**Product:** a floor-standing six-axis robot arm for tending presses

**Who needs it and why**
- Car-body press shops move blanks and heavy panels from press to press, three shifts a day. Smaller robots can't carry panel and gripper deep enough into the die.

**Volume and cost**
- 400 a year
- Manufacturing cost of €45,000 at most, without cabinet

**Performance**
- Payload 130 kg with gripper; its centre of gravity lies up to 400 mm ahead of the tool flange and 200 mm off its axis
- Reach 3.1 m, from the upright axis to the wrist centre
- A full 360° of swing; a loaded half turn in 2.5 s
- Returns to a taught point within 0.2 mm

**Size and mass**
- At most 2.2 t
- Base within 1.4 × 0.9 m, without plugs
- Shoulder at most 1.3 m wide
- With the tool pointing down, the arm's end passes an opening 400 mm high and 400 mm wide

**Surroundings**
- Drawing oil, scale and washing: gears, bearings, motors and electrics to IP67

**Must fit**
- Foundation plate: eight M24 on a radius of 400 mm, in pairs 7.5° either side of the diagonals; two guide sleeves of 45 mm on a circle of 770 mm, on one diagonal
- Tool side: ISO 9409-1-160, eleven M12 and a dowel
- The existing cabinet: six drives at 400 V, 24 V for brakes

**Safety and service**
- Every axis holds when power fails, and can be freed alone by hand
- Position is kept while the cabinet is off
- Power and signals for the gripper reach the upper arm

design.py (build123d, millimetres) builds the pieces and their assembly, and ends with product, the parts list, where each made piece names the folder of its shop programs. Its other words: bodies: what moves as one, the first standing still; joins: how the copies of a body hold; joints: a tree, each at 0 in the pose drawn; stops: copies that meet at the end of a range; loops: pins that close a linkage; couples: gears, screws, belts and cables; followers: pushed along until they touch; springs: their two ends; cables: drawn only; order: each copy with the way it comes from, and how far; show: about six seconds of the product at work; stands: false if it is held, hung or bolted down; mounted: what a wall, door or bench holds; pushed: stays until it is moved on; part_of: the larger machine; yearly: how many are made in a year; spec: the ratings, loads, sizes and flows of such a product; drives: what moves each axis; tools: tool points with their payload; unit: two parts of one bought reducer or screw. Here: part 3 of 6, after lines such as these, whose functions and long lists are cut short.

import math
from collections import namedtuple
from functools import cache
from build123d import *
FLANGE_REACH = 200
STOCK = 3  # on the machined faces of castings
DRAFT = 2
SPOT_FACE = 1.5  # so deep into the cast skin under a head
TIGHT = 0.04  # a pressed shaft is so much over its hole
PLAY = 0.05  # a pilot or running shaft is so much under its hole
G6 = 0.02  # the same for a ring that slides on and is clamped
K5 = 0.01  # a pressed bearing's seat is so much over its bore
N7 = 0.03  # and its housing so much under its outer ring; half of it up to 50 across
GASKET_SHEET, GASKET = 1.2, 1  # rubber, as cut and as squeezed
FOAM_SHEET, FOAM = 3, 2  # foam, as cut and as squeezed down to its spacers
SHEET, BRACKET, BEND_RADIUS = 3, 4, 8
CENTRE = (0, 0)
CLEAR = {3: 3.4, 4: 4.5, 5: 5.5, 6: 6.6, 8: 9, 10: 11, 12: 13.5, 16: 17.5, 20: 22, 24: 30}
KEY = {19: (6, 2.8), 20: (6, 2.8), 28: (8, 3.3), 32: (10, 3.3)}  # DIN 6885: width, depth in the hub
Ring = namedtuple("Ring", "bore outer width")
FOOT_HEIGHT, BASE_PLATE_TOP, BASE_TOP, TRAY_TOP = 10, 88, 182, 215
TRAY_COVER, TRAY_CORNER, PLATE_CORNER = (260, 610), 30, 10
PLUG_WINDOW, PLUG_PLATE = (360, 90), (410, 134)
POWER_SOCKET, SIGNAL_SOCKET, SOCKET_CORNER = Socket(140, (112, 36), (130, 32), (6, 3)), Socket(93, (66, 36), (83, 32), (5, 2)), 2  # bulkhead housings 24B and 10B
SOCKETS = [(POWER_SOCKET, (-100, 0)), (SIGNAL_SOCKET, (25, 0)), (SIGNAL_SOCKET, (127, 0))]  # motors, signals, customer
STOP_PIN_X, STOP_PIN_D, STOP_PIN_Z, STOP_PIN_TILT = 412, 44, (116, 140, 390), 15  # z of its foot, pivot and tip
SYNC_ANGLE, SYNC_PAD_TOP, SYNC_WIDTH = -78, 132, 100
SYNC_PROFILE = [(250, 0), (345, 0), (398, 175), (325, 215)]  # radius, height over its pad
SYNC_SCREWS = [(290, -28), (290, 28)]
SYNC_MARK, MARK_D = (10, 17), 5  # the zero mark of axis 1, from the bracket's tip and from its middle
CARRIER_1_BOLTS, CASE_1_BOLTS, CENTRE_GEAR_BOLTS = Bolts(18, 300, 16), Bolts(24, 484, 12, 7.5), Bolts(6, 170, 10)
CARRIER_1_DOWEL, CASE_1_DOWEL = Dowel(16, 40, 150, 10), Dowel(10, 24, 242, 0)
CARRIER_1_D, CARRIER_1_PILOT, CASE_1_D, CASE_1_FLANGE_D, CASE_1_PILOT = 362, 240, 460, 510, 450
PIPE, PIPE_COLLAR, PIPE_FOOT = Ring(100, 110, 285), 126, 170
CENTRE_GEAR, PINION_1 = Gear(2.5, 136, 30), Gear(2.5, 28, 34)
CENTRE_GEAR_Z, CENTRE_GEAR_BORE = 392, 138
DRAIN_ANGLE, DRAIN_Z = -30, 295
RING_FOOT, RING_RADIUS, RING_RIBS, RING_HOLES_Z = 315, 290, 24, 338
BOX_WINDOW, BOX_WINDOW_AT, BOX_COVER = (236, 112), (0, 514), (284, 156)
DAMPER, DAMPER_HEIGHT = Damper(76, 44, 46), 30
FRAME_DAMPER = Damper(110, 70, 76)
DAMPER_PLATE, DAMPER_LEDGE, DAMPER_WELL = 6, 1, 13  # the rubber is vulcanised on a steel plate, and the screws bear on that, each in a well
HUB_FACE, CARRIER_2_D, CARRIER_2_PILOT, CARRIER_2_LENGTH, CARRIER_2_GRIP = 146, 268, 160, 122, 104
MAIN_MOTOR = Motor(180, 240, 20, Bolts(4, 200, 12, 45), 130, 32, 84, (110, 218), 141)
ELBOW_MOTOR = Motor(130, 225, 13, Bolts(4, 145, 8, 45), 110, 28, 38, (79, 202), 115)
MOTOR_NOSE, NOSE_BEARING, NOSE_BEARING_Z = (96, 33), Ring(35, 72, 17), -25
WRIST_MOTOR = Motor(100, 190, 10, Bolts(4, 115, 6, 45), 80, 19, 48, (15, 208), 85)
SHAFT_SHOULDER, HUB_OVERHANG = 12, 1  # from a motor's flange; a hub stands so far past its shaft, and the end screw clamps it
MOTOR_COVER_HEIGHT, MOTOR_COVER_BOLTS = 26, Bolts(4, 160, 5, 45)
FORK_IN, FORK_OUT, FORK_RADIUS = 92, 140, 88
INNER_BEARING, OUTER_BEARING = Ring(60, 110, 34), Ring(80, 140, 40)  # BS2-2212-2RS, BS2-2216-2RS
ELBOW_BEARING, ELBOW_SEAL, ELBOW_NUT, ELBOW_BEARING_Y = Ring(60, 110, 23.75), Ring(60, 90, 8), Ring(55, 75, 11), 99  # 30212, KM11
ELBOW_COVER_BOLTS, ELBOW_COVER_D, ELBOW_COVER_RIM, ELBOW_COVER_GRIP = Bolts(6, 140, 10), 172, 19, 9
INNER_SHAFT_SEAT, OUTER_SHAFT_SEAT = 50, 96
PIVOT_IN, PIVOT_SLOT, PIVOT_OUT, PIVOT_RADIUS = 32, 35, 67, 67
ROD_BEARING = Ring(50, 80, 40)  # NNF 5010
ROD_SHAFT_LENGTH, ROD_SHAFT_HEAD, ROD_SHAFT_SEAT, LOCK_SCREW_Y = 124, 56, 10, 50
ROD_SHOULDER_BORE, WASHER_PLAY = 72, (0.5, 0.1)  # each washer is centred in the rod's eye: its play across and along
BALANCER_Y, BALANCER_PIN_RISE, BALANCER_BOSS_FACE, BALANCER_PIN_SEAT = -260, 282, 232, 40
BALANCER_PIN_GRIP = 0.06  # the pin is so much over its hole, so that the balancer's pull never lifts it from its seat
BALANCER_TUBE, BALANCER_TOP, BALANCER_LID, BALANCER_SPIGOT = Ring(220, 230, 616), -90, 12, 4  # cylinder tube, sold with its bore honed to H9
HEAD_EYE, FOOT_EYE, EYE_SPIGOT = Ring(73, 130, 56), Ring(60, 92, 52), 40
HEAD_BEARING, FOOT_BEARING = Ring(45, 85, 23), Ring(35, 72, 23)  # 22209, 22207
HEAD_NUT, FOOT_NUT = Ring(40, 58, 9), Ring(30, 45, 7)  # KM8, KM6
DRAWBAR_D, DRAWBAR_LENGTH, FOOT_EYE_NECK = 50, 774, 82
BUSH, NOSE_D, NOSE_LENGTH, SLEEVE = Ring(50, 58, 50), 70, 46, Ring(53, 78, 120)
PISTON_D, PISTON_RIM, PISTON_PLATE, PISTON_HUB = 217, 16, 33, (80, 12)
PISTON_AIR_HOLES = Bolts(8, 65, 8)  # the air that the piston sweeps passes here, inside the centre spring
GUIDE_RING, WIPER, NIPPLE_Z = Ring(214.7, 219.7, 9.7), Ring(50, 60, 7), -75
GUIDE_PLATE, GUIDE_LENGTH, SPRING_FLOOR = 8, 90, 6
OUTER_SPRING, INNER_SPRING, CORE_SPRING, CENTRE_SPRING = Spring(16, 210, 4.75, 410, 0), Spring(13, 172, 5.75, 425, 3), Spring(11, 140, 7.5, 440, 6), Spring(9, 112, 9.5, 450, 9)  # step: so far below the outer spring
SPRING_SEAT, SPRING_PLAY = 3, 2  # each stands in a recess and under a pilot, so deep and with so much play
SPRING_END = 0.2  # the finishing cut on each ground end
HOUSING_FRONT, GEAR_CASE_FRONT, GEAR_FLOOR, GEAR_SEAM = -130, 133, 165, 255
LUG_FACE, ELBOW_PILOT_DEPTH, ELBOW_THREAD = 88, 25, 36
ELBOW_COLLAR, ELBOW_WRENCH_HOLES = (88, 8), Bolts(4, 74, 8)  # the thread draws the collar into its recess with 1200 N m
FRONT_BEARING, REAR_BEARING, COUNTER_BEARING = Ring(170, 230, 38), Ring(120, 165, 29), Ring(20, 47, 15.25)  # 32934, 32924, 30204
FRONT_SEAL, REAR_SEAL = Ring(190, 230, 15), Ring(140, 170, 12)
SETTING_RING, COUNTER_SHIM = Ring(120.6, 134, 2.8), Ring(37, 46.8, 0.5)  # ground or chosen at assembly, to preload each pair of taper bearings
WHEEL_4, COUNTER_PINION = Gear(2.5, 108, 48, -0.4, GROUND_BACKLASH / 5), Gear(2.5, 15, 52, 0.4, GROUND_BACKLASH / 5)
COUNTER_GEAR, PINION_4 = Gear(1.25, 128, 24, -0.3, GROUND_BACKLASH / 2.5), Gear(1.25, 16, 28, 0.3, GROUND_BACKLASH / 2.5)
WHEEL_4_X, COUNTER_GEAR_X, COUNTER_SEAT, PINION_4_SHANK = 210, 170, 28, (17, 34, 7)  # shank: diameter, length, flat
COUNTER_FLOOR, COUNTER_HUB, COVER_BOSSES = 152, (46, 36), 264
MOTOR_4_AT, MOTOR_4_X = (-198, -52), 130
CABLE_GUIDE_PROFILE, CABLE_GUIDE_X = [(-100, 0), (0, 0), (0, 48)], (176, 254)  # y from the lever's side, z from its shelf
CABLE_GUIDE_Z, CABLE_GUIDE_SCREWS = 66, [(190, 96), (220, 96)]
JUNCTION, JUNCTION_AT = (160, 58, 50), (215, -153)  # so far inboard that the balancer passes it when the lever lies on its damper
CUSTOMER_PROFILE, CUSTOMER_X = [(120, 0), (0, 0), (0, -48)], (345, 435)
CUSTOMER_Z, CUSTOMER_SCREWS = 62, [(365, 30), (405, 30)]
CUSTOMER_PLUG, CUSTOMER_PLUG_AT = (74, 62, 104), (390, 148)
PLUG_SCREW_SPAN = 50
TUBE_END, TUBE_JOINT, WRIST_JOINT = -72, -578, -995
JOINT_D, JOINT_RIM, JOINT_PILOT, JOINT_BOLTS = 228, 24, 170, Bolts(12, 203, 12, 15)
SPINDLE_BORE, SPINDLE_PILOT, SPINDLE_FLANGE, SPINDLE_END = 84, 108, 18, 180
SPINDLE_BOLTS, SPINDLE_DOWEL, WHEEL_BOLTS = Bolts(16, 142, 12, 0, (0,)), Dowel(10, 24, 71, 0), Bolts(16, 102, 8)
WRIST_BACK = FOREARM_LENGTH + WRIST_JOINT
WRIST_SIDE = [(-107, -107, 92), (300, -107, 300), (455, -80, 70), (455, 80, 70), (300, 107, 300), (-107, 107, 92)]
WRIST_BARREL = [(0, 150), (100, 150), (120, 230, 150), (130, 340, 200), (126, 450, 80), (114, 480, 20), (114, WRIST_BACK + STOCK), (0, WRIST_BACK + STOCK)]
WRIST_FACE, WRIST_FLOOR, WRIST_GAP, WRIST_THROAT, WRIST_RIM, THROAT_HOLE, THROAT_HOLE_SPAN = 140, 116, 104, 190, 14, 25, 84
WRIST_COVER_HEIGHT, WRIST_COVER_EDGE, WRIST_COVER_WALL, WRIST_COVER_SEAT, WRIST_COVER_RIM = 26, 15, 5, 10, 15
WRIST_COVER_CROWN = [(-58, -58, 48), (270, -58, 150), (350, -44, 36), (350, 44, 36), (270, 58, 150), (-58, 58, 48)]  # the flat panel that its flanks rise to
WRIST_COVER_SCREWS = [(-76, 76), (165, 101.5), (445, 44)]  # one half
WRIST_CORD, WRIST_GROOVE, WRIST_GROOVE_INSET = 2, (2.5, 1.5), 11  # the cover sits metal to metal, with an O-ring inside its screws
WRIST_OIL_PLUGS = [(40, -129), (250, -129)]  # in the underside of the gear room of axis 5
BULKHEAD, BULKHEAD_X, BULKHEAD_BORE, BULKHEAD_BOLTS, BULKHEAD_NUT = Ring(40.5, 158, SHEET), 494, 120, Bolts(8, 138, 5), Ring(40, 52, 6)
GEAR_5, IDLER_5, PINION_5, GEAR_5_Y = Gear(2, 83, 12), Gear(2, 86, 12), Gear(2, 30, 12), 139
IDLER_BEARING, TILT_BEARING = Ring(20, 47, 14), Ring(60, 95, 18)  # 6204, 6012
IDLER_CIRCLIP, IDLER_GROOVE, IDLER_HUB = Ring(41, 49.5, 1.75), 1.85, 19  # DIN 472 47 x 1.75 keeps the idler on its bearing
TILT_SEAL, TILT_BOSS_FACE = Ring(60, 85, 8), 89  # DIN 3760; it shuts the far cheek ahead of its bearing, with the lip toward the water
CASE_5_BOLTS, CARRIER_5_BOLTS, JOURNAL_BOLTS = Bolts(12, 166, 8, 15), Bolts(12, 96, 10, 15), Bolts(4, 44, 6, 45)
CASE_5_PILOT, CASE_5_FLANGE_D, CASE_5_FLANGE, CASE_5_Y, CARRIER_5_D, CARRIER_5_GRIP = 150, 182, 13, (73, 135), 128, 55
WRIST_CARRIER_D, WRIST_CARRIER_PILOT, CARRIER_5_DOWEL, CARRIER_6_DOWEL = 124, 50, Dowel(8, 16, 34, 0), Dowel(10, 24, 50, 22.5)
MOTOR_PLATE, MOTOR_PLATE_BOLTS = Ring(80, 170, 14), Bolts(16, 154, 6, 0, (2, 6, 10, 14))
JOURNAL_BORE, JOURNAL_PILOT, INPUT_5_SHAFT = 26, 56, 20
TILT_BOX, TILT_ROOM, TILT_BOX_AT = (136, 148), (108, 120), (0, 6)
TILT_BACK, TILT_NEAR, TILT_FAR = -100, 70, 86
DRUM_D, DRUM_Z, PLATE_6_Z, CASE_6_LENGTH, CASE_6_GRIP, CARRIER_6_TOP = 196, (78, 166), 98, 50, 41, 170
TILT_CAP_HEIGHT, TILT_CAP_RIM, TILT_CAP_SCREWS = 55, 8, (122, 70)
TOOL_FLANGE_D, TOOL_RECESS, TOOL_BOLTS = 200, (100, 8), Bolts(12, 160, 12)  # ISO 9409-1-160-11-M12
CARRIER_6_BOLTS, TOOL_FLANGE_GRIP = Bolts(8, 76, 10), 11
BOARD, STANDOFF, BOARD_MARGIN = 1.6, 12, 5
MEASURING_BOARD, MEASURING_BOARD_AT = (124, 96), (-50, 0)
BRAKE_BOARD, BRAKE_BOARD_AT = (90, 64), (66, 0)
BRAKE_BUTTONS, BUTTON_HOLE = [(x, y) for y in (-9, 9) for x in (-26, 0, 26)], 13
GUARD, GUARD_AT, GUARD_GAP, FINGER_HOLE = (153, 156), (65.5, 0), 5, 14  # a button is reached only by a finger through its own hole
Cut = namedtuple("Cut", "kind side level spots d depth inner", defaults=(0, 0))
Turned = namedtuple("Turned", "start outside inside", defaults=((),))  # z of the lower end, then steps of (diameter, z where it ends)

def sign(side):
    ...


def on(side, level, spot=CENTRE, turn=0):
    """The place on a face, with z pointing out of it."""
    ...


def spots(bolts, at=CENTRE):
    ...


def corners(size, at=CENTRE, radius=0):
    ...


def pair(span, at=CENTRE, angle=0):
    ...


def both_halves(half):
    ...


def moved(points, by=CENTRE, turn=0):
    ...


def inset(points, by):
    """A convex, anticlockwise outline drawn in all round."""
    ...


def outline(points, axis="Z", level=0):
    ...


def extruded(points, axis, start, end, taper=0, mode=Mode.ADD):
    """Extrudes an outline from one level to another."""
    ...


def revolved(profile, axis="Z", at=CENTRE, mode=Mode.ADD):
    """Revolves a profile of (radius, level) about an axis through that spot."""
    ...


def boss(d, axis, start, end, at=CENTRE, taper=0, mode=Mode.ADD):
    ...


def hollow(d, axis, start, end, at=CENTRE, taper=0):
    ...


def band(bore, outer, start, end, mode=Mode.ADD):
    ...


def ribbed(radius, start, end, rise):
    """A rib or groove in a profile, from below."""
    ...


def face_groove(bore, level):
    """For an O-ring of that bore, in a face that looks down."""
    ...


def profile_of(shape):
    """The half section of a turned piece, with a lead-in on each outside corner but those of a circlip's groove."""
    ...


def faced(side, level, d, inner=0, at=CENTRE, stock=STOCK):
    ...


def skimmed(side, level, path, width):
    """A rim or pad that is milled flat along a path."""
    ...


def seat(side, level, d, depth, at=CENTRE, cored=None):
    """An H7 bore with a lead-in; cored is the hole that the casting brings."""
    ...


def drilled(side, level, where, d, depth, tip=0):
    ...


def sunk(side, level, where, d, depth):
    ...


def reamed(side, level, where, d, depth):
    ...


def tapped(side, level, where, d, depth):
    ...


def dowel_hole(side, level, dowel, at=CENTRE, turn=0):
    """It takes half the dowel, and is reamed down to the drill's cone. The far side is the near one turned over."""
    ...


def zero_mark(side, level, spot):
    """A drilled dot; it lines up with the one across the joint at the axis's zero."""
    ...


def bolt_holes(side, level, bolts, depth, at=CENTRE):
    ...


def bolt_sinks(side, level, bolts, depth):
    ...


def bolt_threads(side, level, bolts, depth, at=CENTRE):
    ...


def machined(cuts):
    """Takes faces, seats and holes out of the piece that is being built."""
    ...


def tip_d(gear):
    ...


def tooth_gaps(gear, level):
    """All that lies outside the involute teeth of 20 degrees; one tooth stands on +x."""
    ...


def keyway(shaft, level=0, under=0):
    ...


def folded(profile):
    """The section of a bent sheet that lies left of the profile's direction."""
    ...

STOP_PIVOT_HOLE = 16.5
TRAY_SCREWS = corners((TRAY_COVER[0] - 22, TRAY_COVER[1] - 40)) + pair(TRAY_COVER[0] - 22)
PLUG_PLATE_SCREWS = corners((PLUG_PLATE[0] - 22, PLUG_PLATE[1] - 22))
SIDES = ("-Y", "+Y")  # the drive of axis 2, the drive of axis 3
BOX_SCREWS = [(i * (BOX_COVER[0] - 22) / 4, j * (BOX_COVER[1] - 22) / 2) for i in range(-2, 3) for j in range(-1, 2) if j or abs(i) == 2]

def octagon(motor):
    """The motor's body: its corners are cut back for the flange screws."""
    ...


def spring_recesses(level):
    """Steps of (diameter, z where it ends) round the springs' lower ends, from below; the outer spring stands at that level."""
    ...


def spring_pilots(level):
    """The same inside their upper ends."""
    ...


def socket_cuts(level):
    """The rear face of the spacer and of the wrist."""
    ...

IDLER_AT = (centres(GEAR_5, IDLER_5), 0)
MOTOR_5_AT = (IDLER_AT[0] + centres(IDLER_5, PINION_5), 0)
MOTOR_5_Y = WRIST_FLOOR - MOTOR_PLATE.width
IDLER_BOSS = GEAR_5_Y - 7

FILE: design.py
WRIST_HOUSING_CUTS = {
    **{f"{name} {side}": cut for side in SIDES for name, cut in {
        "cover face": skimmed(side, sign(side) * WRIST_FACE, inset(WRIST_SIDE, WRIST_RIM / 2), WRIST_RIM + 6),
        "cover threads": tapped(side, sign(side) * WRIST_FACE, both_halves(WRIST_COVER_SCREWS), 5, 12),
    }.items()},
    "reducer face": faced("-Y", -WRIST_FLOOR, CASE_5_FLANGE_D + 2, CASE_5_PILOT - 20),
    "reducer pilot": seat("-Y", -WRIST_FLOOR, CASE_5_PILOT, WRIST_FLOOR - WRIST_GAP + 1),
    "reducer threads": bolt_threads("-Y", -WRIST_FLOOR, CASE_5_BOLTS, WRIST_FLOOR - WRIST_GAP + 3),
    "motor plate seat": seat("-Y", -WRIST_FLOOR - STOCK, MOTOR_PLATE.outer, MOTOR_PLATE.width + STOCK, MOTOR_5_AT, cored=138),
    "motor plate threads": bolt_threads("-Y", -MOTOR_5_Y, MOTOR_PLATE_BOLTS, 13, MOTOR_5_AT),
    "idler face": faced("-Y", -IDLER_BOSS, 48, at=IDLER_AT),
    "idler pin hole": reamed("-Y", -IDLER_BOSS, [IDLER_AT], 16, 18),
    "throat hole": drilled("-X", WRIST_THROAT, pair(THROAT_HOLE_SPAN, angle=90), THROAT_HOLE, WRIST_RIM),
    "bearing seat": seat("+Y", WRIST_FLOOR + STOCK, TILT_BEARING.outer - N7, TILT_BEARING.width + STOCK, cored=TILT_SEAL.outer - 2 * STOCK),
    "seal seat": seat("+Y", WRIST_FLOOR - TILT_BEARING.width, TILT_SEAL.outer, WRIST_FLOOR - TILT_BEARING.width - TILT_BOSS_FACE + 1),
    **socket_cuts(WRIST_BACK),
    "bulkhead face": faced("+X", BULKHEAD_X, BULKHEAD.outer + 3, BULKHEAD_BORE - 10),
    "bulkhead threads": bolt_threads("+X", BULKHEAD_X, BULKHEAD_BOLTS, 10),
    "oil plug threads": tapped("-Z", WRIST_SIDE[0][1] - 1, WRIST_OIL_PLUGS, 10, WRIST_RIM + 5),
    "zero mark": zero_mark("-X", WRIST_SIDE[0][0] - 1.5, (-WRIST_GAP - 8, 0)),
}


@cache
def wrist_housing_casting():
    neck = JOINT_PILOT / 2 - STOCK
    with BuildPart() as wrist:
        for way in (-1, 1):
            extruded(inset(WRIST_SIDE, -5), "Y", 0, way * (WRIST_FACE + STOCK), DRAFT)
        revolved(WRIST_BARREL, "X")
        extruded([(-200, -WRIST_GAP), (WRIST_THROAT, -WRIST_GAP, 25), (WRIST_THROAT, WRIST_GAP, 25), (-200, WRIST_GAP)], "Z", -200, 200, mode=Mode.SUBTRACT)
        boss(128, "Y", WRIST_GAP + 2, TILT_BOSS_FACE, taper=10)
        for way in (-1, 1):
            extruded(inset(WRIST_SIDE, WRIST_RIM), "Y", way * (WRIST_FACE + STOCK), way * (WRIST_FLOOR + STOCK), DRAFT, Mode.SUBTRACT)
        boss(44, "Y", -WRIST_FLOOR, -IDLER_BOSS - STOCK, IDLER_AT, 5)
        hollow(CASE_5_PILOT - 2 * STOCK, "Y", -WRIST_FACE, 0)
        hollow(TILT_SEAL.outer - 2 * STOCK, "Y", 0, WRIST_FACE)
        # Room for the motor of axis 5 and for the harness
        hollow(138, "Y", -WRIST_FACE, WRIST_FACE, MOTOR_5_AT)
        extruded(both_halves([(WRIST_THROAT + 14, 95, 20), (300, 95, 200), (440, 72, 50)]), "Y", -80, WRIST_GAP + 2, mode=Mode.SUBTRACT)
        revolved([(0, 400), (78, 400), (neck, 460), *ribbed(neck, BULKHEAD_X - 16, BULKHEAD_X + STOCK, BULKHEAD_BORE / 2 - neck), (neck, WRIST_BACK + 10), (0, WRIST_BACK + 10)], "X", mode=Mode.SUBTRACT)
    return wrist.part


def make_wrist_housing():
    with BuildPart() as wrist:
        add(wrist_housing_casting())
        machined(WRIST_HOUSING_CUTS.values())
    return wrist.part


WRIST_SEAL_LINE = inset(WRIST_SIDE, WRIST_GROOVE_INSET)
WRIST_COVER_CUTS = {
    "joint face": skimmed("-Z", 0, inset(WRIST_SIDE, WRIST_RIM / 2), WRIST_RIM + 6),
    "O-ring groove": Cut("channel", "-Z", 0, WRIST_SEAL_LINE, *WRIST_GROOVE),
    "screw holes": drilled("+Z", WRIST_COVER_SEAT, both_halves(WRIST_COVER_SCREWS), CLEAR[5], WRIST_COVER_SEAT),
    "screw seats": sunk("+Z", WRIST_COVER_HEIGHT, both_halves(WRIST_COVER_SCREWS), 12, WRIST_COVER_HEIGHT - WRIST_COVER_SEAT),
}


@cache
def wrist_cover_casting():
    lean = (WRIST_COVER_EDGE + STOCK) * math.tan(math.radians(DRAFT))
    rows = [(-STOCK, WRIST_SIDE), (WRIST_COVER_EDGE - 3, inset(WRIST_SIDE, lean)), (WRIST_COVER_EDGE + 1, inset(WRIST_SIDE, 4)), (WRIST_COVER_HEIGHT, WRIST_COVER_CROWN)]
    room = [(-STOCK, inset(WRIST_SIDE, WRIST_COVER_RIM)), (WRIST_COVER_EDGE - 1.5, inset(WRIST_SIDE, WRIST_COVER_RIM + lean)), (WRIST_COVER_HEIGHT - WRIST_COVER_WALL, WRIST_COVER_CROWN)]
    with BuildPart() as cover:
        loft([outline(plan, "Z", z) for z, plan in rows], ruled=True)
        loft([outline(plan, "Z", z) for z, plan in room], ruled=True, mode=Mode.SUBTRACT)
    return cover.part


def make_wrist_cover():
    with BuildPart() as cover:
        add(wrist_cover_casting())
        machined(WRIST_COVER_CUTS.values())
    return cover.part


TILT_BODY_CUTS = {
    "front face": faced("+Z", DRUM_Z[1], DRUM_D + 8, MOTOR_PLATE.outer - 14),
    "reducer seat": seat("+Z", DRUM_Z[1], MOTOR_PLATE.outer, DRUM_Z[1] - PLATE_6_Z),
    "plate face": faced("+Z", PLATE_6_Z, MOTOR_PLATE.outer - 8, 100),
    "reducer threads": bolt_threads("+Z", PLATE_6_Z, MOTOR_PLATE_BOLTS, 13),
    "cap face": skimmed("-Z", TILT_BACK, inset(corners(TILT_BOX, TILT_BOX_AT, 30), 7), 20),
    "cap threads": tapped("-Z", TILT_BACK, corners(TILT_CAP_SCREWS, TILT_BOX_AT), 5, 11),
    "carrier face": faced("-Y", -TILT_NEAR, CARRIER_5_D + 6, 36),
    "carrier pilot": seat("-Y", -TILT_NEAR, WRIST_CARRIER_PILOT, 5),
    "carrier threads": bolt_threads("-Y", -TILT_NEAR, CARRIER_5_BOLTS, 30),
    "carrier dowel": dowel_hole("-Y", -TILT_NEAR, CARRIER_5_DOWEL),
    "zero mark": zero_mark("-Y", -DRUM_D / 2, (0, 125)),  # for axes 5 and 6
    "journal face": faced("+Y", TILT_FAR, 92, 20),
    "journal pilot": seat("+Y", TILT_FAR, JOURNAL_PILOT, 5, cored=JOURNAL_BORE),
    "journal threads": bolt_threads("+Y", TILT_FAR - 5, JOURNAL_BOLTS, 17),
}


@cache
def tilt_body_casting():
    with BuildPart() as body:
        extruded(corners(TILT_BOX, TILT_BOX_AT, 30), "Z", TILT_BACK - STOCK, DRUM_Z[0] + 5)
        revolved([(0, DRUM_Z[0]), (DRUM_D / 2, DRUM_Z[0], 8), (DRUM_D / 2, DRUM_Z[1] + STOCK), (0, DRUM_Z[1] + STOCK)])
        boss(CARRIER_5_D + 2, "Y", -40, -TILT_NEAR - STOCK)
        boss(86, "Y", 60, TILT_FAR + STOCK)
        extruded(corners(TILT_ROOM, TILT_BOX_AT, 18), "Z", TILT_BACK - STOCK, DRUM_Z[1], mode=Mode.SUBTRACT)
        hollow(MOTOR_PLATE.outer - 2 * STOCK, "Z", PLATE_6_Z + STOCK, DRUM_Z[1] + STOCK)
        hollow(JOURNAL_BORE, "Y", -100, 100)
        hollow(WRIST_CARRIER_PILOT - 2 * STOCK, "Y", -100, 12 - TILT_NEAR)
    return body.part


def make_tilt_body():
    with BuildPart() as body:
        add(tilt_body_casting())
        machined(TILT_BODY_CUTS.values())
    return body.part


TILT_CAP_CUTS = {
    "joint face": skimmed("-Z", 0, inset(corners(TILT_BOX, radius=30), 9), 30),
    "screw holes": drilled("-Z", 0, corners(TILT_CAP_SCREWS), CLEAR[5], TILT_CAP_RIM),
    "screw spot faces": sunk("+Z", TILT_CAP_RIM, corners(TILT_CAP_SCREWS), 10, SPOT_FACE),
}

@cache
def tilt_cap_casting():
    dome = corners((TILT_BOX[0] - 24, TILT_BOX[1] - 6), radius=28)
    with BuildPart() as cap:
        extruded(dome, "Z", 0, TILT_CAP_HEIGHT, 5)
        fillet(cap.edges().group_by(Axis.Z)[-1], 12)
        extruded(corners(TILT_BOX, radius=30), "Z", -STOCK, TILT_CAP_RIM, DRAFT)
        room = extrude(outline(inset(dome, 5), "Z", -STOCK), TILT_CAP_HEIGHT + STOCK - 5, taper=5, mode=Mode.PRIVATE)
        add(room.fillet(7, room.edges().group_by(Axis.Z)[-1]), mode=Mode.SUBTRACT)
    return cap.part


def make_tilt_cap():
    with BuildPart() as cap:
        add(tilt_cap_casting())
        machined(TILT_CAP_CUTS.values())
    return cap.part


# ================================================================ turned pieces and gears
def gear_blank(gear, bore):
    return Turned(0, [(tip_d(gear), gear.width)], [(bore, gear.width)])


def pinion_blank(gear, motor):
    """Its hub reaches the shoulder of the motor's shaft."""
    length = motor.reach + HUB_OVERHANG - SHAFT_SHOULDER
    return Turned(0, [(tip_d(gear), gear.width), (motor.shaft + 16, length)], [(motor.shaft, length)])


def eye_journal(bearing, nut, face):
    """Shoulder, bearing seat, relief and thread of a balancer pin that stands on that face."""
    shoulder = -BALANCER_Y - bearing.width / 2 - face
    end = shoulder + bearing.width
    return [(bearing.bore + 10, shoulder), (bearing.bore - G6, end - 1.5), (nut.bore - 2.5, end + 1.5), (nut.bore, end + nut.width + 0.5)]


INNER_BEARING_Z, OUTER_SHAFT_Y, OUTER_BEARING_Z = 25, HUB_FACE - 11, 51  # along their shafts
INNER_RING_Z = INNER_BEARING_Z + INNER_BEARING.width + 2
ELBOW_SHOULDER, ELBOW_NUT_Y = LUG_FACE - ELBOW_PILOT_DEPTH + 1, ELBOW_BEARING_Y + ELBOW_BEARING.width
WASHER_WIDTH = PIVOT_IN - ROD_BEARING.width / 2 - WASHER_PLAY[1]
WHEEL_WEB, PISTON_GRIP, JOURNAL_GRIP = 20, 12, 34
COUNTER_PINION_X, PINION_4_X, MOTOR_4_SHAFT_END = WHEEL_4_X - 2, COUNTER_GEAR_X - 2, MOTOR_4_X + ELBOW_MOTOR.reach
COUNTER_KEY = (32, 7, 4)  # DIN 6885: length, height, depth in the shaft
COUNTER_SHOULDER, WHEEL_4_END = COUNTER_FLOOR + COUNTER_BEARING.width, COVER_BOSSES + REAR_SEAL.width + 4
IDLER_BEARING_Y = GEAR_5_Y - 1
IDLER_RING_Y = IDLER_BEARING_Y + IDLER_BEARING.width
JOURNAL_END = WRIST_FLOOR + 5

CABLE_PIPE = Turned(0, [(PIPE_COLLAR - PLAY, 6), (PIPE.outer, PIPE.width)], [(PIPE.bore, PIPE.width)])
STOP_PIN = Turned(STOP_PIN_Z[0] - STOP_PIN_Z[1], [(STOP_PIN_D, 130), (STOP_PIN_D - 2, STOP_PIN_Z[2] - STOP_PIN_Z[1])])
STOP_PIN_CUTS = {"pivot hole": drilled("+X", STOP_PIN_D / 2, [CENTRE], STOP_PIVOT_HOLE, STOP_PIN_D)}
CENTRE_GEAR_CUTS = {"screw holes": bolt_holes("+Z", CENTRE_GEAR.width, CENTRE_GEAR_BOLTS, CENTRE_GEAR.width)}
INNER_SHAFT = Turned(-48, [(INNER_SHAFT_SEAT + TIGHT, 0), (70, INNER_BEARING_Z), (INNER_BEARING.bore + K5, INNER_RING_Z), (57, INNER_RING_Z + 2.15), (INNER_BEARING.bore + K5, INNER_RING_Z + 5)])
OUTER_SHAFT = Turned(-5, [(110, 0), (OUTER_SHAFT_SEAT + 2 * TIGHT, 39), (92, OUTER_BEARING_Z), (OUTER_BEARING.bore + 3 * K5, 92)], [(50, 92)])
ROD_SHAFT = Turned(-ROD_SHAFT_LENGTH / 2, [(ROD_BEARING.bore + K5, PIVOT_OUT - ROD_SHAFT_SEAT), (ROD_SHAFT_HEAD, ROD_SHAFT_LENGTH / 2)])
ROD_SHAFT_CUTS = {"puller thread": tapped("+Z", ROD_SHAFT_LENGTH / 2, [CENTRE], 20, 30)}
THRUST_WASHER = Turned(0, [(60, 2), (ROD_SHOULDER_BORE - WASHER_PLAY[0], WASHER_WIDTH)], [(ROD_BEARING.bore + 0.3, WASHER_WIDTH)])
COVER_WASHER = Turned(0, [(60, 2), (ROD_BEARING.outer - WASHER_PLAY[0], WASHER_WIDTH)], [(ROD_BEARING.bore + 0.3, WASHER_WIDTH)])
ELBOW_SHAFT = Turned(36, [(ELBOW_THREAD, ELBOW_SHOULDER - 4), (ELBOW_THREAD - 3, ELBOW_SHOULDER), (ELBOW_BEARING.bore - G6, LUG_FACE - ELBOW_COLLAR[1]), (ELBOW_COLLAR[0], LUG_FACE),
                          (ELBOW_BEARING.bore - G6, ELBOW_NUT_Y - 2), (52, ELBOW_NUT_Y + 2), (ELBOW_NUT.bore, 136)])
ELBOW_SHAFT_CUTS = {"wrench holes": drilled("+Z", LUG_FACE, spots(ELBOW_WRENCH_HOLES), ELBOW_WRENCH_HOLES.d, ELBOW_COLLAR[1])}
ELBOW_COVER = Turned(-5, [(ELBOW_BEARING.outer - 3 * PLAY, 0), (ELBOW_COVER_D, ELBOW_COVER_RIM)], [(84, 1), (0, ELBOW_COVER_RIM)])
ELBOW_COVER_CUTS = {"screw holes": bolt_holes("+Z", ELBOW_COVER_RIM, ELBOW_COVER_BOLTS, ELBOW_COVER_RIM),
                    "screw seats": bolt_sinks("+Z", ELBOW_COVER_RIM, ELBOW_COVER_BOLTS, ELBOW_COVER_RIM - ELBOW_COVER_GRIP)}
TRUNNION_STEM = [(92, 86), *eye_journal(HEAD_BEARING, HEAD_NUT, FORK_OUT)]
TRUNNION = Turned(ELBOW_COVER.start, ELBOW_COVER.outside + TRUNNION_STEM, [ELBOW_COVER.inside[0], (0, TRUNNION_STEM[-1][1])])
BALANCER_PIN = Turned(-56, [(BALANCER_PIN_SEAT + BALANCER_PIN_GRIP, 0), *eye_journal(FOOT_BEARING, FOOT_NUT, BALANCER_BOSS_FACE)])
NOSE_END = -BALANCER_LID - NOSE_LENGTH
END_PLATE = Turned(NOSE_END, [(NOSE_D + 2 * TIGHT, -BALANCER_LID), (BALANCER_TUBE.outer, 0), (BALANCER_TUBE.bore - 2 * PLAY, SPRING_FLOOR + SPRING_SEAT)],
                   [(BUSH.outer, NOSE_END + BUSH.width), (DRAWBAR_D + 2, SPRING_FLOOR - CENTRE_SPRING.step), *spring_recesses(SPRING_FLOOR)])
TOP_PLATE = Turned(-BALANCER_LID - BALANCER_SPIGOT, [(BALANCER_TUBE.bore - 4 * PLAY, -BALANCER_LID), (BALANCER_TUBE.outer, -5), (BALANCER_TUBE.outer - 14, 0)], [(0, -7), (EYE_SPIGOT, 0)])
TOP_PLATE_CUTS = {"jack threads": tapped("+Z", 0, pair(170, angle=45), 12, BALANCER_LID + BALANCER_SPIGOT + 4)}  # two screws here hold the piston while the balancer is changed
DRAWBAR_BUSH = Turned(-BUSH.width, [(BUSH.outer + TIGHT, 0)], [(BUSH.bore + 2 * PLAY, 0)])
GUARD_SLEEVE = Turned(-SLEEVE.width, [(SLEEVE.outer, 0)], [(WIPER.outer, WIPER.width - SLEEVE.width), (SLEEVE.bore, -NOSE_LENGTH - 1), (NOSE_D, 0)])
GUARD_SLEEVE_CUTS = {"nipple thread": tapped("-X", -SLEEVE.outer / 2, [(0, NIPPLE_Z)], 6, 16)}
PISTON_SEAT, GUIDE_RING_Z = PISTON_PLATE - PISTON_RIM, PISTON_PLATE - PISTON_RIM + 3
PISTON = Turned(-PISTON_HUB[1], [(PISTON_HUB[0], PISTON_SEAT - CENTRE_SPRING.step - SPRING_SEAT), *spring_pilots(PISTON_SEAT),
                                 (PISTON_D, GUIDE_RING_Z), (GUIDE_RING.bore, GUIDE_RING_Z + GUIDE_RING.width + 0.2), (PISTON_D, PISTON_PLATE)],
                [(DRAWBAR_D + PLAY, 0), (CLEAR[20], PISTON_GRIP), (32, PISTON_PLATE)])
PISTON_CUTS = {"air holes": drilled("+Z", PISTON_PLATE, spots(PISTON_AIR_HOLES), PISTON_AIR_HOLES.d, PISTON_PLATE - PISTON.start)}
SPINDLE = Turned(TUBE_END - 6, [(SPINDLE_PILOT - PLAY, TUBE_END), (164, TUBE_END + SPINDLE_FLANGE), (122, 128), (REAR_BEARING.bore - G6, SPINDLE_END)],
                 [(SPINDLE_BORE, SPINDLE_END)])  # the forearm's rear end is a piece of its own, for a lathe of 300
SPINDLE_CUTS = {"screw holes": bolt_holes("-Z", TUBE_END, SPINDLE_BOLTS, SPINDLE_FLANGE), "wheel threads": bolt_threads("+Z", SPINDLE_END, WHEEL_BOLTS, 18),
                "dowel": dowel_hole("-Z", TUBE_END, SPINDLE_DOWEL)}
WHEEL_4_BLANK = Turned(GEAR_FLOOR + SETTING_RING.width, [(134, WHEEL_4_X), (tip_d(WHEEL_4), WHEEL_4_X + WHEEL_4.width), (REAR_SEAL.bore, WHEEL_4_END)],
                       [(REAR_BEARING.bore + 0.02, SPINDLE_END), (SPINDLE_BORE, SPINDLE_END + WHEEL_WEB), (122, WHEEL_4_END)])
WHEEL_4_CUTS = {"screw holes": bolt_holes("-Z", SPINDLE_END, WHEEL_BOLTS, WHEEL_WEB)}
COUNTERSHAFT = Turned(COUNTER_FLOOR, [
    (COUNTER_BEARING.bore + K5, COUNTER_SHOULDER), (COUNTER_SEAT + TIGHT, COUNTER_GEAR_X + COUNTER_HUB[1]), (33, COUNTER_PINION_X),
    (tip_d(COUNTER_PINION), COUNTER_PINION_X + COUNTER_PINION.width), (27, COVER_BOSSES), (COUNTER_BEARING.bore + K5, COVER_BOSSES + COUNTER_BEARING.width)])
COUNTER_GEAR_BLANK = Turned(-2.5, [(COUNTER_SEAT + 8, 0), (tip_d(COUNTER_GEAR), COUNTER_GEAR.width), COUNTER_HUB], [(COUNTER_SEAT, COUNTER_HUB[1])])
COUNTER_KEY_AT = on("+X", COUNTER_SEAT / 2 - COUNTER_KEY[2], (0, COUNTER_GEAR_X + 1 + COUNTER_KEY[0] / 2), 90)
# The shank, chilled in liquid nitrogen, goes into the warmed end of the motor's shaft up to its teeth; it grips with 190 MPa, and the peak tooth force pries with 52
PINION_4_BLANK = Turned(MOTOR_4_SHAFT_END - PINION_4_SHANK[1], [(PINION_4_SHANK[0] + TIGHT, PINION_4_X), (tip_d(PINION_4), PINION_4_X + PINION_4.width)])
PINION_4_FLAT = 12
IDLER_SEAT, IDLER_SEAT_END = IDLER_BEARING.outer - N7 / 2, IDLER_RING_Y - GEAR_5_Y
IDLER_BLANK = Turned(-3, [(60, 0), (tip_d(IDLER_5), IDLER_5.width), (60, IDLER_HUB)],
                     [(41, -1), (IDLER_SEAT, IDLER_SEAT_END), (IDLER_CIRCLIP.outer, IDLER_SEAT_END + IDLER_GROOVE), (IDLER_SEAT, IDLER_HUB)])
IDLER_PIN = Turned(IDLER_BOSS - 16, [(16.03, IDLER_BOSS), (26, IDLER_BEARING_Y), (IDLER_BEARING.bore + K5, IDLER_RING_Y), (19, IDLER_RING_Y + 1.3), (IDLER_BEARING.bore + K5, IDLER_RING_Y + 3.5)])
TILT_JOURNAL = Turned(TILT_FAR - 5, [(JOURNAL_PILOT - PLAY, TILT_FAR + 1), (TILT_BEARING.bore + K5, WRIST_FLOOR), (69, JOURNAL_END)], [(JOURNAL_BORE, JOURNAL_END)])
TILT_JOURNAL_CUTS = {"screw holes": bolt_holes("+Z", JOURNAL_END, JOURNAL_BOLTS, JOURNAL_END - TILT_JOURNAL.start),
                     "screw seats": bolt_sinks("+Z", JOURNAL_END, JOURNAL_BOLTS, JOURNAL_END - TILT_JOURNAL.start - JOURNAL_GRIP)}
WRIST_MOTOR_PLATE = Turned(-MOTOR_PLATE.width, [(MOTOR_PLATE.outer - 2 * PLAY, 0)], [(MOTOR_PLATE.bore, 0)])
WRIST_MOTOR_PLATE_CUTS = {"screw holes": bolt_holes("+Z", 0, MOTOR_PLATE_BOLTS, MOTOR_PLATE.width), "motor threads": bolt_threads("+Z", 0, WRIST_MOTOR.bolts, MOTOR_PLATE.width + 2)}
RECESS_FLOOR = FLANGE_REACH - TOOL_RECESS[1]
TOOL_FLANGE = Turned(CARRIER_6_TOP, [(WRIST_CARRIER_D, CARRIER_6_TOP + 3), (TOOL_FLANGE_D, FLANGE_REACH)], [(WRIST_CARRIER_PILOT, RECESS_FLOOR), (TOOL_RECESS[0], FLANGE_REACH)])
TOOL_FLANGE_CUTS = {
    "screw holes": bolt_holes("+Z", RECESS_FLOOR, CARRIER_6_BOLTS, RECESS_FLOOR - CARRIER_6_TOP),
    "screw seats": bolt_sinks("+Z", RECESS_FLOOR, CARRIER_6_BOLTS, RECESS_FLOOR - CARRIER_6_TOP - TOOL_FLANGE_GRIP),
    "tool threads": tapped("+Z", FLANGE_REACH, spots(TOOL_BOLTS)[1:], TOOL_BOLTS.d, 31),
    "tool dowel": reamed("+Z", FLANGE_REACH, spots(TOOL_BOLTS)[:1], 12, 15),
    "carrier pin": dowel_hole("-Z", CARRIER_6_TOP, CARRIER_6_DOWEL),
    "zero mark": zero_mark("-Y", -TOOL_FLANGE_D / 2, (0, CARRIER_6_TOP + 12)),
}
BALANCER_TUBE_CUTS = {"vent": tapped("+Y", BALANCER_TUBE.outer / 2, [(0, 30)], 8, 9)}
DRAWBAR_CUTS = {"stud thread": tapped("-Z", 0, [CENTRE], 24, 42), "piston thread": tapped("+Z", DRAWBAR_LENGTH, [CENTRE], 20, 42)}


def make_cable_pipe():
    with BuildPart() as pipe:
        revolved(profile_of(CABLE_PIPE))
    return pipe.part


def make_stop_pin():
    with BuildPart() as pin:
        revolved(profile_of(STOP_PIN))
        machined(STOP_PIN_CUTS.values())
    return pin.part


def make_centre_gear():
    with BuildPart() as gear:
        revolved(profile_of(gear_blank(CENTRE_GEAR, CENTRE_GEAR_BORE)))
        machined(CENTRE_GEAR_CUTS.values())
        extrude(tooth_gaps(CENTRE_GEAR, 0), CENTRE_GEAR.width, dir=(0, 0, 1), mode=Mode.SUBTRACT)
    return gear.part


def make_axis_1_pinion():
    with BuildPart() as pinion:
        revolved(profile_of(pinion_blank(PINION_1, MAIN_MOTOR)))
        extrude(keyway(MAIN_MOTOR.shaft), MAIN_MOTOR.reach, mode=Mode.SUBTRACT)
        extrude(tooth_gaps(PINION_1, 0), PINION_1.width, dir=(0, 0, 1), mode=Mode.SUBTRACT)
    return pinion.part


def make_inner_shaft():
    with BuildPart() as shaft:
        revolved(profile_of(INNER_SHAFT))
    return shaft.part


def make_outer_shaft():
    with BuildPart() as shaft:
        revolved(profile_of(OUTER_SHAFT))
    return shaft.part


def make_rod_shaft():
    with BuildPart() as shaft:
        revolved(profile_of(ROD_SHAFT))
        machined(ROD_SHAFT_CUTS.values())
    return shaft.part


def make_thrust_washer():
    with BuildPart() as washer:
        revolved(profile_of(THRUST_WASHER))
    return washer.part


def make_cover_washer():
    with BuildPart() as washer:
        revolved(profile_of(COVER_WASHER))
    return washer.part


def make_elbow_shaft():
    with BuildPart() as shaft:
        revolved(profile_of(ELBOW_SHAFT))
        machined(ELBOW_SHAFT_CUTS.values())
    return shaft.part


def make_elbow_cover():
    with BuildPart() as cover:
        revolved(profile_of(ELBOW_COVER))
        machined(ELBOW_COVER_CUTS.values())
    return cover.part


def make_balancer_trunnion():
    with BuildPart() as trunnion:
        revolved(profile_of(TRUNNION))
        machined(ELBOW_COVER_CUTS.values())
    return trunnion.part


def make_balancer_pin():
    with BuildPart() as pin:
        revolved(profile_of(BALANCER_PIN))
    return pin.part


def make_balancer_end_plate():
    with BuildPart() as plate:
        revolved(profile_of(END_PLATE))
    return plate.part


def make_balancer_top_plate():
    with BuildPart() as plate:
        revolved(profile_of(TOP_PLATE))
        machined(TOP_PLATE_CUTS.values())
    return plate.part


def make_drawbar_bush():
    with BuildPart() as bush:
        revolved(profile_of(DRAWBAR_BUSH))
    return bush.part


def make_guard_sleeve():
    with BuildPart() as sleeve:
        revolved(profile_of(GUARD_SLEEVE))
        machined(GUARD_SLEEVE_CUTS.values())
    return sleeve.part


def make_piston():
    with BuildPart() as piston:
        revolved(profile_of(PISTON))
        machined(PISTON_CUTS.values())
    return piston.part


def make_forearm_spindle():
    with BuildPart() as spindle:
        revolved(profile_of(SPINDLE))
        machined(SPINDLE_CUTS.values())
    return spindle.part


def make_axis_4_wheel():
    with BuildPart() as wheel:
        revolved(profile_of(WHEEL_4_BLANK))
        machined(WHEEL_4_CUTS.values())
        extrude(tooth_gaps(WHEEL_4, WHEEL_4_X), WHEEL_4.width, dir=(0, 0, 1), mode=Mode.SUBTRACT)
    return wheel.part


def make_countershaft():
    with BuildPart() as shaft:
        revolved(profile_of(COUNTERSHAFT))
        extrude(tooth_gaps(COUNTER_PINION, COUNTER_PINION_X), COUNTER_PINION.width, dir=(0, 0, 1), mode=Mode.SUBTRACT)
        with BuildSketch(COUNTER_KEY_AT):
            SlotOverall(COUNTER_KEY[0], KEY[COUNTER_SEAT][0])
        extrude(amount=COUNTER_KEY[1], mode=Mode.SUBTRACT)
    return shaft.part


def make_counter_gear():
    with BuildPart() as gear:
        revolved(profile_of(COUNTER_GEAR_BLANK))
        extrude(keyway(COUNTER_SEAT), COUNTER_HUB[1], both=True, mode=Mode.SUBTRACT)
        extrude(tooth_gaps(COUNTER_GEAR, 0), COUNTER_GEAR.width, dir=(0, 0, 1), mode=Mode.SUBTRACT)
    return gear.part


def make_axis_4_pinion():
    with BuildPart() as pinion:
        revolved(profile_of(PINION_4_BLANK))
        extrude(tooth_gaps(PINION_4, PINION_4_X), PINION_4.width, dir=(0, 0, 1), mode=Mode.SUBTRACT)
        extruded(corners((10, 20), (PINION_4_SHANK[2] + 5, 0)), "Z", PINION_4_BLANK.start, PINION_4_BLANK.start + PINION_4_FLAT, mode=Mode.SUBTRACT)
    return pinion.part


def make_axis_5_pinion():
    with BuildPart() as pinion:
        revolved(profile_of(pinion_blank(PINION_5, WRIST_MOTOR)))
        extrude(keyway(WRIST_MOTOR.shaft), WRIST_MOTOR.reach, mode=Mode.SUBTRACT)
        extrude(tooth_gaps(PINION_5, 0), PINION_5.width, dir=(0, 0, 1), mode=Mode.SUBTRACT)
    return pinion.part


def make_idler_gear():
    with BuildPart() as gear:
        revolved(profile_of(IDLER_BLANK))
        extrude(tooth_gaps(IDLER_5, 0), IDLER_5.width, dir=(0, 0, 1), mode=Mode.SUBTRACT)
    return gear.part


def make_axis_5_gear():
    with BuildPart() as gear:
        revolved(profile_of(gear_blank(GEAR_5, INPUT_5_SHAFT)))
        extrude(keyway(INPUT_5_SHAFT), GEAR_5.width, mode=Mode.SUBTRACT)
        extrude(tooth_gaps(GEAR_5, 0), GEAR_5.width, dir=(0, 0, 1), mode=Mode.SUBTRACT)
    return gear.part


def make_idler_pin():
    with BuildPart() as pin:
        revolved(profile_of(IDLER_PIN))
    return pin.part


def make_tilt_journal():
    with BuildPart() as journal:
        revolved(profile_of(TILT_JOURNAL))
        machined(TILT_JOURNAL_CUTS.values())
    return journal.part


def make_wrist_motor_plate():
    with BuildPart() as plate:
        revolved(profile_of(WRIST_MOTOR_PLATE))
        machined(WRIST_MOTOR_PLATE_CUTS.values())
    return plate.part


def make_tool_flange():
    with BuildPart() as flange:
        revolved(profile_of(TOOL_FLANGE))
        machined(TOOL_FLANGE_CUTS.values())
    return flange.part


def make_balancer_tube():
    with BuildPart() as tube:
        band(BALANCER_TUBE.bore, BALANCER_TUBE.outer, 0, BALANCER_TUBE.width)
        machined(BALANCER_TUBE_CUTS.values())
    return tube.part


def make_drawbar():
    with BuildPart() as bar:
        boss(DRAWBAR_D, "Z", 0, DRAWBAR_LENGTH)
        machined(DRAWBAR_CUTS.values())
    return bar.part


def coil(spring):
    band(spring.outer - 2 * spring.wire, spring.outer, SPRING_END, SPRING_END + SPRING_FITTED)


def make_outer_spring():
    with BuildPart() as spring:
        coil(OUTER_SPRING)
    return spring.part


def make_inner_spring():
    with BuildPart() as spring:
        coil(INNER_SPRING)
    return spring.part


def make_core_spring():
    with BuildPart() as spring:
        coil(CORE_SPRING)
    return spring.part


def make_centre_spring():
    with BuildPart() as spring:
        coil(CENTRE_SPRING)
    return spring.part


# ================================================================ sheet, rubber and boards
def board_holes(size, at=CENTRE):
    return corners((size[0] - 2 * BOARD_MARGIN, size[1] - 2 * BOARD_MARGIN), at)


STANDOFFS_AT = board_holes(MEASURING_BOARD, MEASURING_BOARD_AT) + board_holes(BRAKE_BOARD, BRAKE_BOARD_AT)
CONNECTOR_PLATE_CUTS = {"screw holes": drilled("+Z", SHEET, PLUG_PLATE_SCREWS, CLEAR[6], SHEET),
                        "socket holes": drilled("+Z", SHEET, [p for socket, at in SOCKETS for p in corners(socket.screws, at)], CLEAR[4], SHEET)}
BOARD_COVER_CUTS = {"screw holes": drilled("+Z", SHEET, BOX_SCREWS, CLEAR[6], SHEET), "standoff holes": drilled("+Z", SHEET, STANDOFFS_AT, 4.2, SHEET),
                    "button holes": drilled("+Z", SHEET, moved(BRAKE_BUTTONS, BRAKE_BOARD_AT), BUTTON_HOLE, SHEET)}
GUARD_SCREWS = [spot for spot in BOX_SCREWS if spot[0] > GUARD_AT[0] - GUARD[0] / 2]
BUTTON_GUARD_CUTS = {"screw holes": drilled("+Z", SHEET, GUARD_SCREWS, CLEAR[6], SHEET), "finger holes": drilled("+Z", SHEET, moved(BRAKE_BUTTONS, BRAKE_BOARD_AT), FINGER_HOLE, SHEET)}
PROTECTIVE_WASHER = Ring(60.5, 74, 2)
MOTOR_GASKET, MOTOR_GASKET_BORE = inset(octagon(MAIN_MOTOR), 1.5), 144
TILT_GASKET, TILT_GASKET_WINDOW = corners(TILT_BOX, radius=30), corners(TILT_ROOM, radius=18)
FOAM_HOLE = 12.5  # round each spacer


def make_tray_cover():
    with BuildPart() as cover:
        extruded(corners(TRAY_COVER, radius=TRAY_CORNER), "Z", 0, SHEET)
        machined([drilled("+Z", SHEET, TRAY_SCREWS, CLEAR[6], SHEET)])
    return cover.part


def make_connector_plate():
    with BuildPart() as plate:
        with BuildSketch():
            RectangleRounded(*PLUG_PLATE, PLATE_CORNER)
            for socket, at in SOCKETS:
                with Locations(at):
                    RectangleRounded(*socket.hole, SOCKET_CORNER, mode=Mode.SUBTRACT)
        extrude(amount=SHEET)
        machined(CONNECTOR_PLATE_CUTS.values())
    return plate.part


def make_board_cover():
    with BuildPart() as cover:
        extruded(corners(BOX_COVER, radius=PLATE_CORNER), "Z", 0, SHEET)
        machined(BOARD_COVER_CUTS.values())
    return cover.part


def make_button_guard():
    with BuildPart() as guard:
        extruded(corners(GUARD, GUARD_AT, PLATE_CORNER), "Z", 0, SHEET)
        machined(BUTTON_GUARD_CUTS.values())
    return guard.part


def make_bulkhead():
    with BuildPart() as plate:
        band(BULKHEAD.bore, BULKHEAD.outer, 0, BULKHEAD.width)
        machined([bolt_holes("+Z", BULKHEAD.width, BULKHEAD_BOLTS, BULKHEAD.width)])
    return plate.part


def make_sync_bracket():
    knee, tip = (Vector(x, SYNC_MARK[1], z) for x, z in SYNC_PROFILE[-2:])
    along = (tip - knee).normalized()
    with BuildPart() as bracket:
        extruded(folded(SYNC_PROFILE), "Y", -SYNC_WIDTH / 2, SYNC_WIDTH / 2)
        machined([drilled("+Z", BRACKET, SYNC_SCREWS, CLEAR[8], BRACKET)])
        with Locations(Plane(tip - along * SYNC_MARK[0], z_dir=along.cross(Vector(0, 1, 0)))):
            Cylinder(MARK_D / 2, 3 * BRACKET, mode=Mode.SUBTRACT)
    return bracket.part


def make_cable_guide():
    with BuildPart() as guide:
        extruded(moved(folded(CABLE_GUIDE_PROFILE), (-PIVOT_OUT, CABLE_GUIDE_Z)), "X", *CABLE_GUIDE_X)
        machined([drilled("+Y", -PIVOT_OUT, CABLE_GUIDE_SCREWS, CLEAR[8], BRACKET), drilled("-Z", CABLE_GUIDE_Z, pair(PLUG_SCREW_SPAN, JUNCTION_AT), CLEAR[6], BRACKET)])
    return guide.part


def make_connector_bracket():
    with BuildPart() as bracket:
        extruded(moved(folded(CUSTOMER_PROFILE), (PIVOT_OUT, CUSTOMER_Z)), "X", *CUSTOMER_X)
        machined([drilled("-Y", PIVOT_OUT, CUSTOMER_SCREWS, CLEAR[8], BRACKET), drilled("+Z", CUSTOMER_Z, pair(PLUG_SCREW_SPAN, CUSTOMER_PLUG_AT), CLEAR[6], BRACKET)])
    return bracket.part


def make_protective_washer():
    with BuildPart() as washer:
        band(PROTECTIVE_WASHER.bore, PROTECTIVE_WASHER.outer, 0, PROTECTIVE_WASHER.width)
    return washer.part


def make_setting_ring():
    with BuildPart() as ring:
        band(SETTING_RING.bore, SETTING_RING.outer, 0, SETTING_RING.width)
    return ring.part


def make_motor_cover_gasket():
    with BuildPart() as gasket:
        extruded(MOTOR_GASKET, "Z", 0, GASKET_SHEET)
        hollow(MOTOR_GASKET_BORE, "Z", 0, GASKET_SHEET)
        machined([bolt_holes("+Z", GASKET_SHEET, MOTOR_COVER_BOLTS, GASKET_SHEET)])
    return gasket.part


def make_tilt_cap_gasket():
    with BuildPart() as gasket:
        extruded(TILT_GASKET, "Z", 0, GASKET_SHEET)
        extruded(TILT_GASKET_WINDOW, "Z", 0, GASKET_SHEET, mode=Mode.SUBTRACT)
        machined([drilled("+Z", GASKET_SHEET, corners(TILT_CAP_SCREWS), CLEAR[5], GASKET_SHEET)])
    return gasket.part


def make_board_cover_gasket():
    with BuildPart() as gasket:
        extruded(corners(BOX_COVER, radius=PLATE_CORNER), "Z", 0, FOAM_SHEET)
        extruded(corners(BOX_WINDOW, radius=PLATE_CORNER), "Z", 0, FOAM_SHEET, mode=Mode.SUBTRACT)
        machined([drilled("+Z", FOAM_SHEET, BOX_SCREWS, FOAM_HOLE, FOAM_SHEET)])
    return gasket.part


def make_bulkhead_gasket():
    with BuildPart() as gasket:
        band(BULKHEAD_BORE, BULKHEAD.outer, 0, GASKET_SHEET)
        machined([bolt_holes("+Z", GASKET_SHEET, BULKHEAD_BOLTS, GASKET_SHEET)])
    return gasket.part


def damper_plate(size):
    extruded(corners(size, radius=PLATE_CORNER), "Z", 0, DAMPER_PLATE)
    machined([drilled("+Z", DAMPER_PLATE, pair(size.screw_span), CLEAR[6], DAMPER_PLATE)])


def damper_block(size):
    block = extrude(outline(inset(corners(size, radius=PLATE_CORNER), DAMPER_LEDGE), "Z", DAMPER_PLATE), DAMPER_HEIGHT - DAMPER_PLATE, taper=DRAFT, mode=Mode.PRIVATE)
    add(block.fillet(2, block.edges().group_by(Axis.Z)[-1]))
    for spot in pair(size.screw_span):
        hollow(DAMPER_WELL, "Z", DAMPER_HEIGHT, DAMPER_PLATE, spot, 1)


def make_damper():
    with BuildPart() as damper:
        damper_block(DAMPER)
    return damper.part


def make_damper_plate():
    with BuildPart() as plate:
        damper_plate(DAMPER)
    return plate.part


def make_frame_damper():
    with BuildPart() as damper:
        damper_block(FRAME_DAMPER)
    return damper.part


def make_frame_damper_plate():
    with BuildPart() as plate:
        damper_plate(FRAME_DAMPER)
    return plate.part


def make_measurement_board():
    with BuildPart() as board:
        extruded(corners(MEASURING_BOARD), "Z", 0, BOARD)
        machined([drilled("+Z", BOARD, board_holes(MEASURING_BOARD), 3.2, BOARD)])
    return board.part


def make_brake_release_board():
    with BuildPart() as board:
        extruded(corners(BRAKE_BOARD), "Z", 0, BOARD)
        machined([drilled("+Z", BOARD, board_holes(BRAKE_BOARD), 3.2, BOARD)])
    return board.part


# ================================================================ bought motors: the flange's face is z = 0, the shaft points to -z
def motor_stack(motor):
    """Levels at which the winding begins and ends, the brake ends, and the resolver begins."""
    return 8 + motor.shaft / 2, round(0.6 * motor.length), round(0.76 * motor.length), round(0.76 * motor.length) + motor.shaft / 2 + 2


def motor_bearing_levels(motor):
    """Of its ball bearings."""
    return [motor_stack(motor)[2]] if motor is ELBOW_MOTOR else [4, motor_stack(motor)[2]]


MOTOR_CASE_CUTS = {"cover threads": bolt_threads("+Z", MAIN_MOTOR.length, MOTOR_COVER_BOLTS, 13)}
ROTOR_CUTS = {"end thread": tapped("-Z", -MAIN_MOTOR.reach, [CENTRE], 10, 25)}
WRIST_ROTOR_CUTS = {"end thread": tapped("-Z", -WRIST_MOTOR.reach, [CENTRE], 6, 16)}

def make_motor_case(motor):
    first, _, last, resolver = motor_stack(motor)
    with BuildPart() as case:
        extruded(octagon(motor), "Z", 0, motor.length)
        chamfer(case.edges().group_by(Axis.Z)[-1], 1.5 if motor is MAIN_MOTOR else 5)
        extruded(corners((motor.frame, motor.frame), radius=0.14 * motor.frame), "Z", 0, motor.flange)
        boss(motor.pilot - PLAY, "Z", 0, -3.5)
        if motor is WRIST_MOTOR:  # a flat keyed plug on its end, under a cover
            extruded(corners((2 * motor.socket[0], 20), radius=3), "Z", motor.length, motor.socket[1] + 6)
        else:
            boss(0.2 * motor.frame, "X", 0, motor.socket[0], (0, motor.socket[1]))
        if motor is ELBOW_MOTOR:
            boss(MOTOR_NOSE[0], "Z", 0, -MOTOR_NOSE[1], taper=DRAFT)
            hollow(NOSE_BEARING.bore + 2, "Z", -MOTOR_NOSE[1], first)
            hollow(NOSE_BEARING.outer, "Z", NOSE_BEARING_Z, NOSE_BEARING_Z + NOSE_BEARING.width)
        hollow(motor.shaft + 2, "Z", -4, resolver)
        hollow(0.82 * motor.frame, "Z", first, last)
        hollow(0.78 * motor.frame, "Z", resolver, motor.length - (0 if motor is MAIN_MOTOR else 8))
        for level in motor_bearing_levels(motor):
            hollow(2 * motor.shaft, "Z", level, level + motor.shaft / 2)
        machined([bolt_holes("+Z", motor.flange, motor.bolts, motor.flange)])
        face_groove(motor.o_ring, 0)
        if motor is MAIN_MOTOR:
            machined(MOTOR_CASE_CUTS.values())
    return case.part


def make_stator(motor):
    first, last = motor_stack(motor)[:2]
    with BuildPart() as stator:
        band(0.48 * motor.frame + 2, 0.82 * motor.frame, first + 16, last - 16)
        band(0.54 * motor.frame, 0.76 * motor.frame, first + 3, last - 3)
    return stator.part


def make_rotor(motor):
    first, last, brake, resolver = motor_stack(motor)
    with BuildPart() as rotor:
        boss(motor.shaft + 2 * K5, "Z", -motor.reach, -4)
        boss(motor.shaft, "Z", -4, resolver + 14)
        boss(motor.shaft + 6, "Z", first + 1, brake - PLAY)
        boss(0.48 * motor.frame, "Z", first + 16, last - 16)  # magnets
        boss(0.62 * motor.frame, "Z", last + 6, last + 11)  # brake disc
        boss(motor.shaft + 10, "Z", resolver + 2, resolver + 12)
        if motor is ELBOW_MOTOR:
            d, length, flat = PINION_4_SHANK
            boss(NOSE_BEARING.bore, "Z", -motor.reach, first + 1)
            hollow(d, "Z", -motor.reach, length + 1 - motor.reach)
            extruded(corners((4, 12), (flat + PLAY + 2, 0)), "Z", length + 1 - PINION_4_FLAT - motor.reach, length + 1 - motor.reach)
        else:
            boss(motor.shaft + 8, "Z", -SHAFT_SHOULDER, -5)
            extrude(keyway(motor.shaft, 1 - motor.reach, 0.3), 28)
            machined((ROTOR_CUTS if motor is MAIN_MOTOR else WRIST_ROTOR_CUTS).values())
    return rotor.part


def make_brake(motor):
    _, first, last, _ = motor_stack(motor)
    with BuildPart() as brake:
        band(motor.shaft + 10, 0.76 * motor.frame, first, last)
        band(0, 0.66 * motor.frame, first + 5.8, first + 11.2, Mode.SUBTRACT)
    return brake.part


def make_resolver(motor):
    level = motor_stack(motor)[3]
    with BuildPart() as resolver:
        band(motor.shaft + 11, motor.shaft + 36, level, level + 14)
    return resolver.part


def make_motor_bearing(motor):
    with BuildPart() as bearing:
        band(motor.shaft + PLAY, 2 * motor.shaft, 0, motor.shaft / 2)
    return bearing.part


def make_nose_bearing():
    with BuildPart() as bearing:
        band(NOSE_BEARING.bore + PLAY, NOSE_BEARING.outer, 0, NOSE_BEARING.width)
    return bearing.part


def make_stud(d, length):
    with BuildPart() as stud:
        boss(d, "Z", 0, -length)
        chamfer(stud.edges().filter_by(GeomType.CIRCLE), 1.5)
    return stud.part


def make_ring(bore, outer, width):
    """A washer or a shim."""
    with BuildPart() as ring:
        band(bore, outer, 0, width)
    return ring.part


# ================================================================ bought reducers with their own main bearings and seals
def race(radius, start, end, rise):
    """The bore that runs on a rib, from above."""
    return ribbed(radius + PLAY, start - PLAY, end + PLAY, rise)[::-1]


MAIN_RACE = {1: (CARRIER_1_D / 2, 262, 322, 18), 2: (CARRIER_2_D / 2, 186, 244, 9), 5: (CARRIER_5_D / 2, 83, 125, 4), 6: (WRIST_CARRIER_D / 2, 124, 152, 5)}
INPUT_RACE = {1: (70, 305, 325, 14), 5: (14, 95, 115, 8)}
CARRIER_1_CUTS = {"base threads": bolt_threads("-Z", BASE_TOP, CARRIER_1_BOLTS, 32), "dowel": dowel_hole("-Z", BASE_TOP, CARRIER_1_DOWEL)}
CASE_1_CUTS = {"drain": tapped("+X", CASE_1_FLANGE_D / 2, [(0, DRAIN_Z)], 16, 15), "dowel": dowel_hole("+Z", RING_FOOT, CASE_1_DOWEL, turn=DRAIN_ANGLE)}
INPUT_1_CUTS = {"gear threads": bolt_threads("+Z", CENTRE_GEAR_Z, CENTRE_GEAR_BOLTS, 19)}
INPUT_5_CUTS = {"end thread": tapped("+Z", GEAR_5_Y + GEAR_5.width - HUB_OVERHANG, [CENTRE], 6, 16)}
CARRIER_6_CUTS = {"flange threads": bolt_threads("+Z", CARRIER_6_TOP, CARRIER_6_BOLTS, 17), "dowel": dowel_hole("+Z", CARRIER_6_TOP, CARRIER_6_DOWEL)}
CASE_6_Z = PLATE_6_Z + MOTOR_PLATE.width
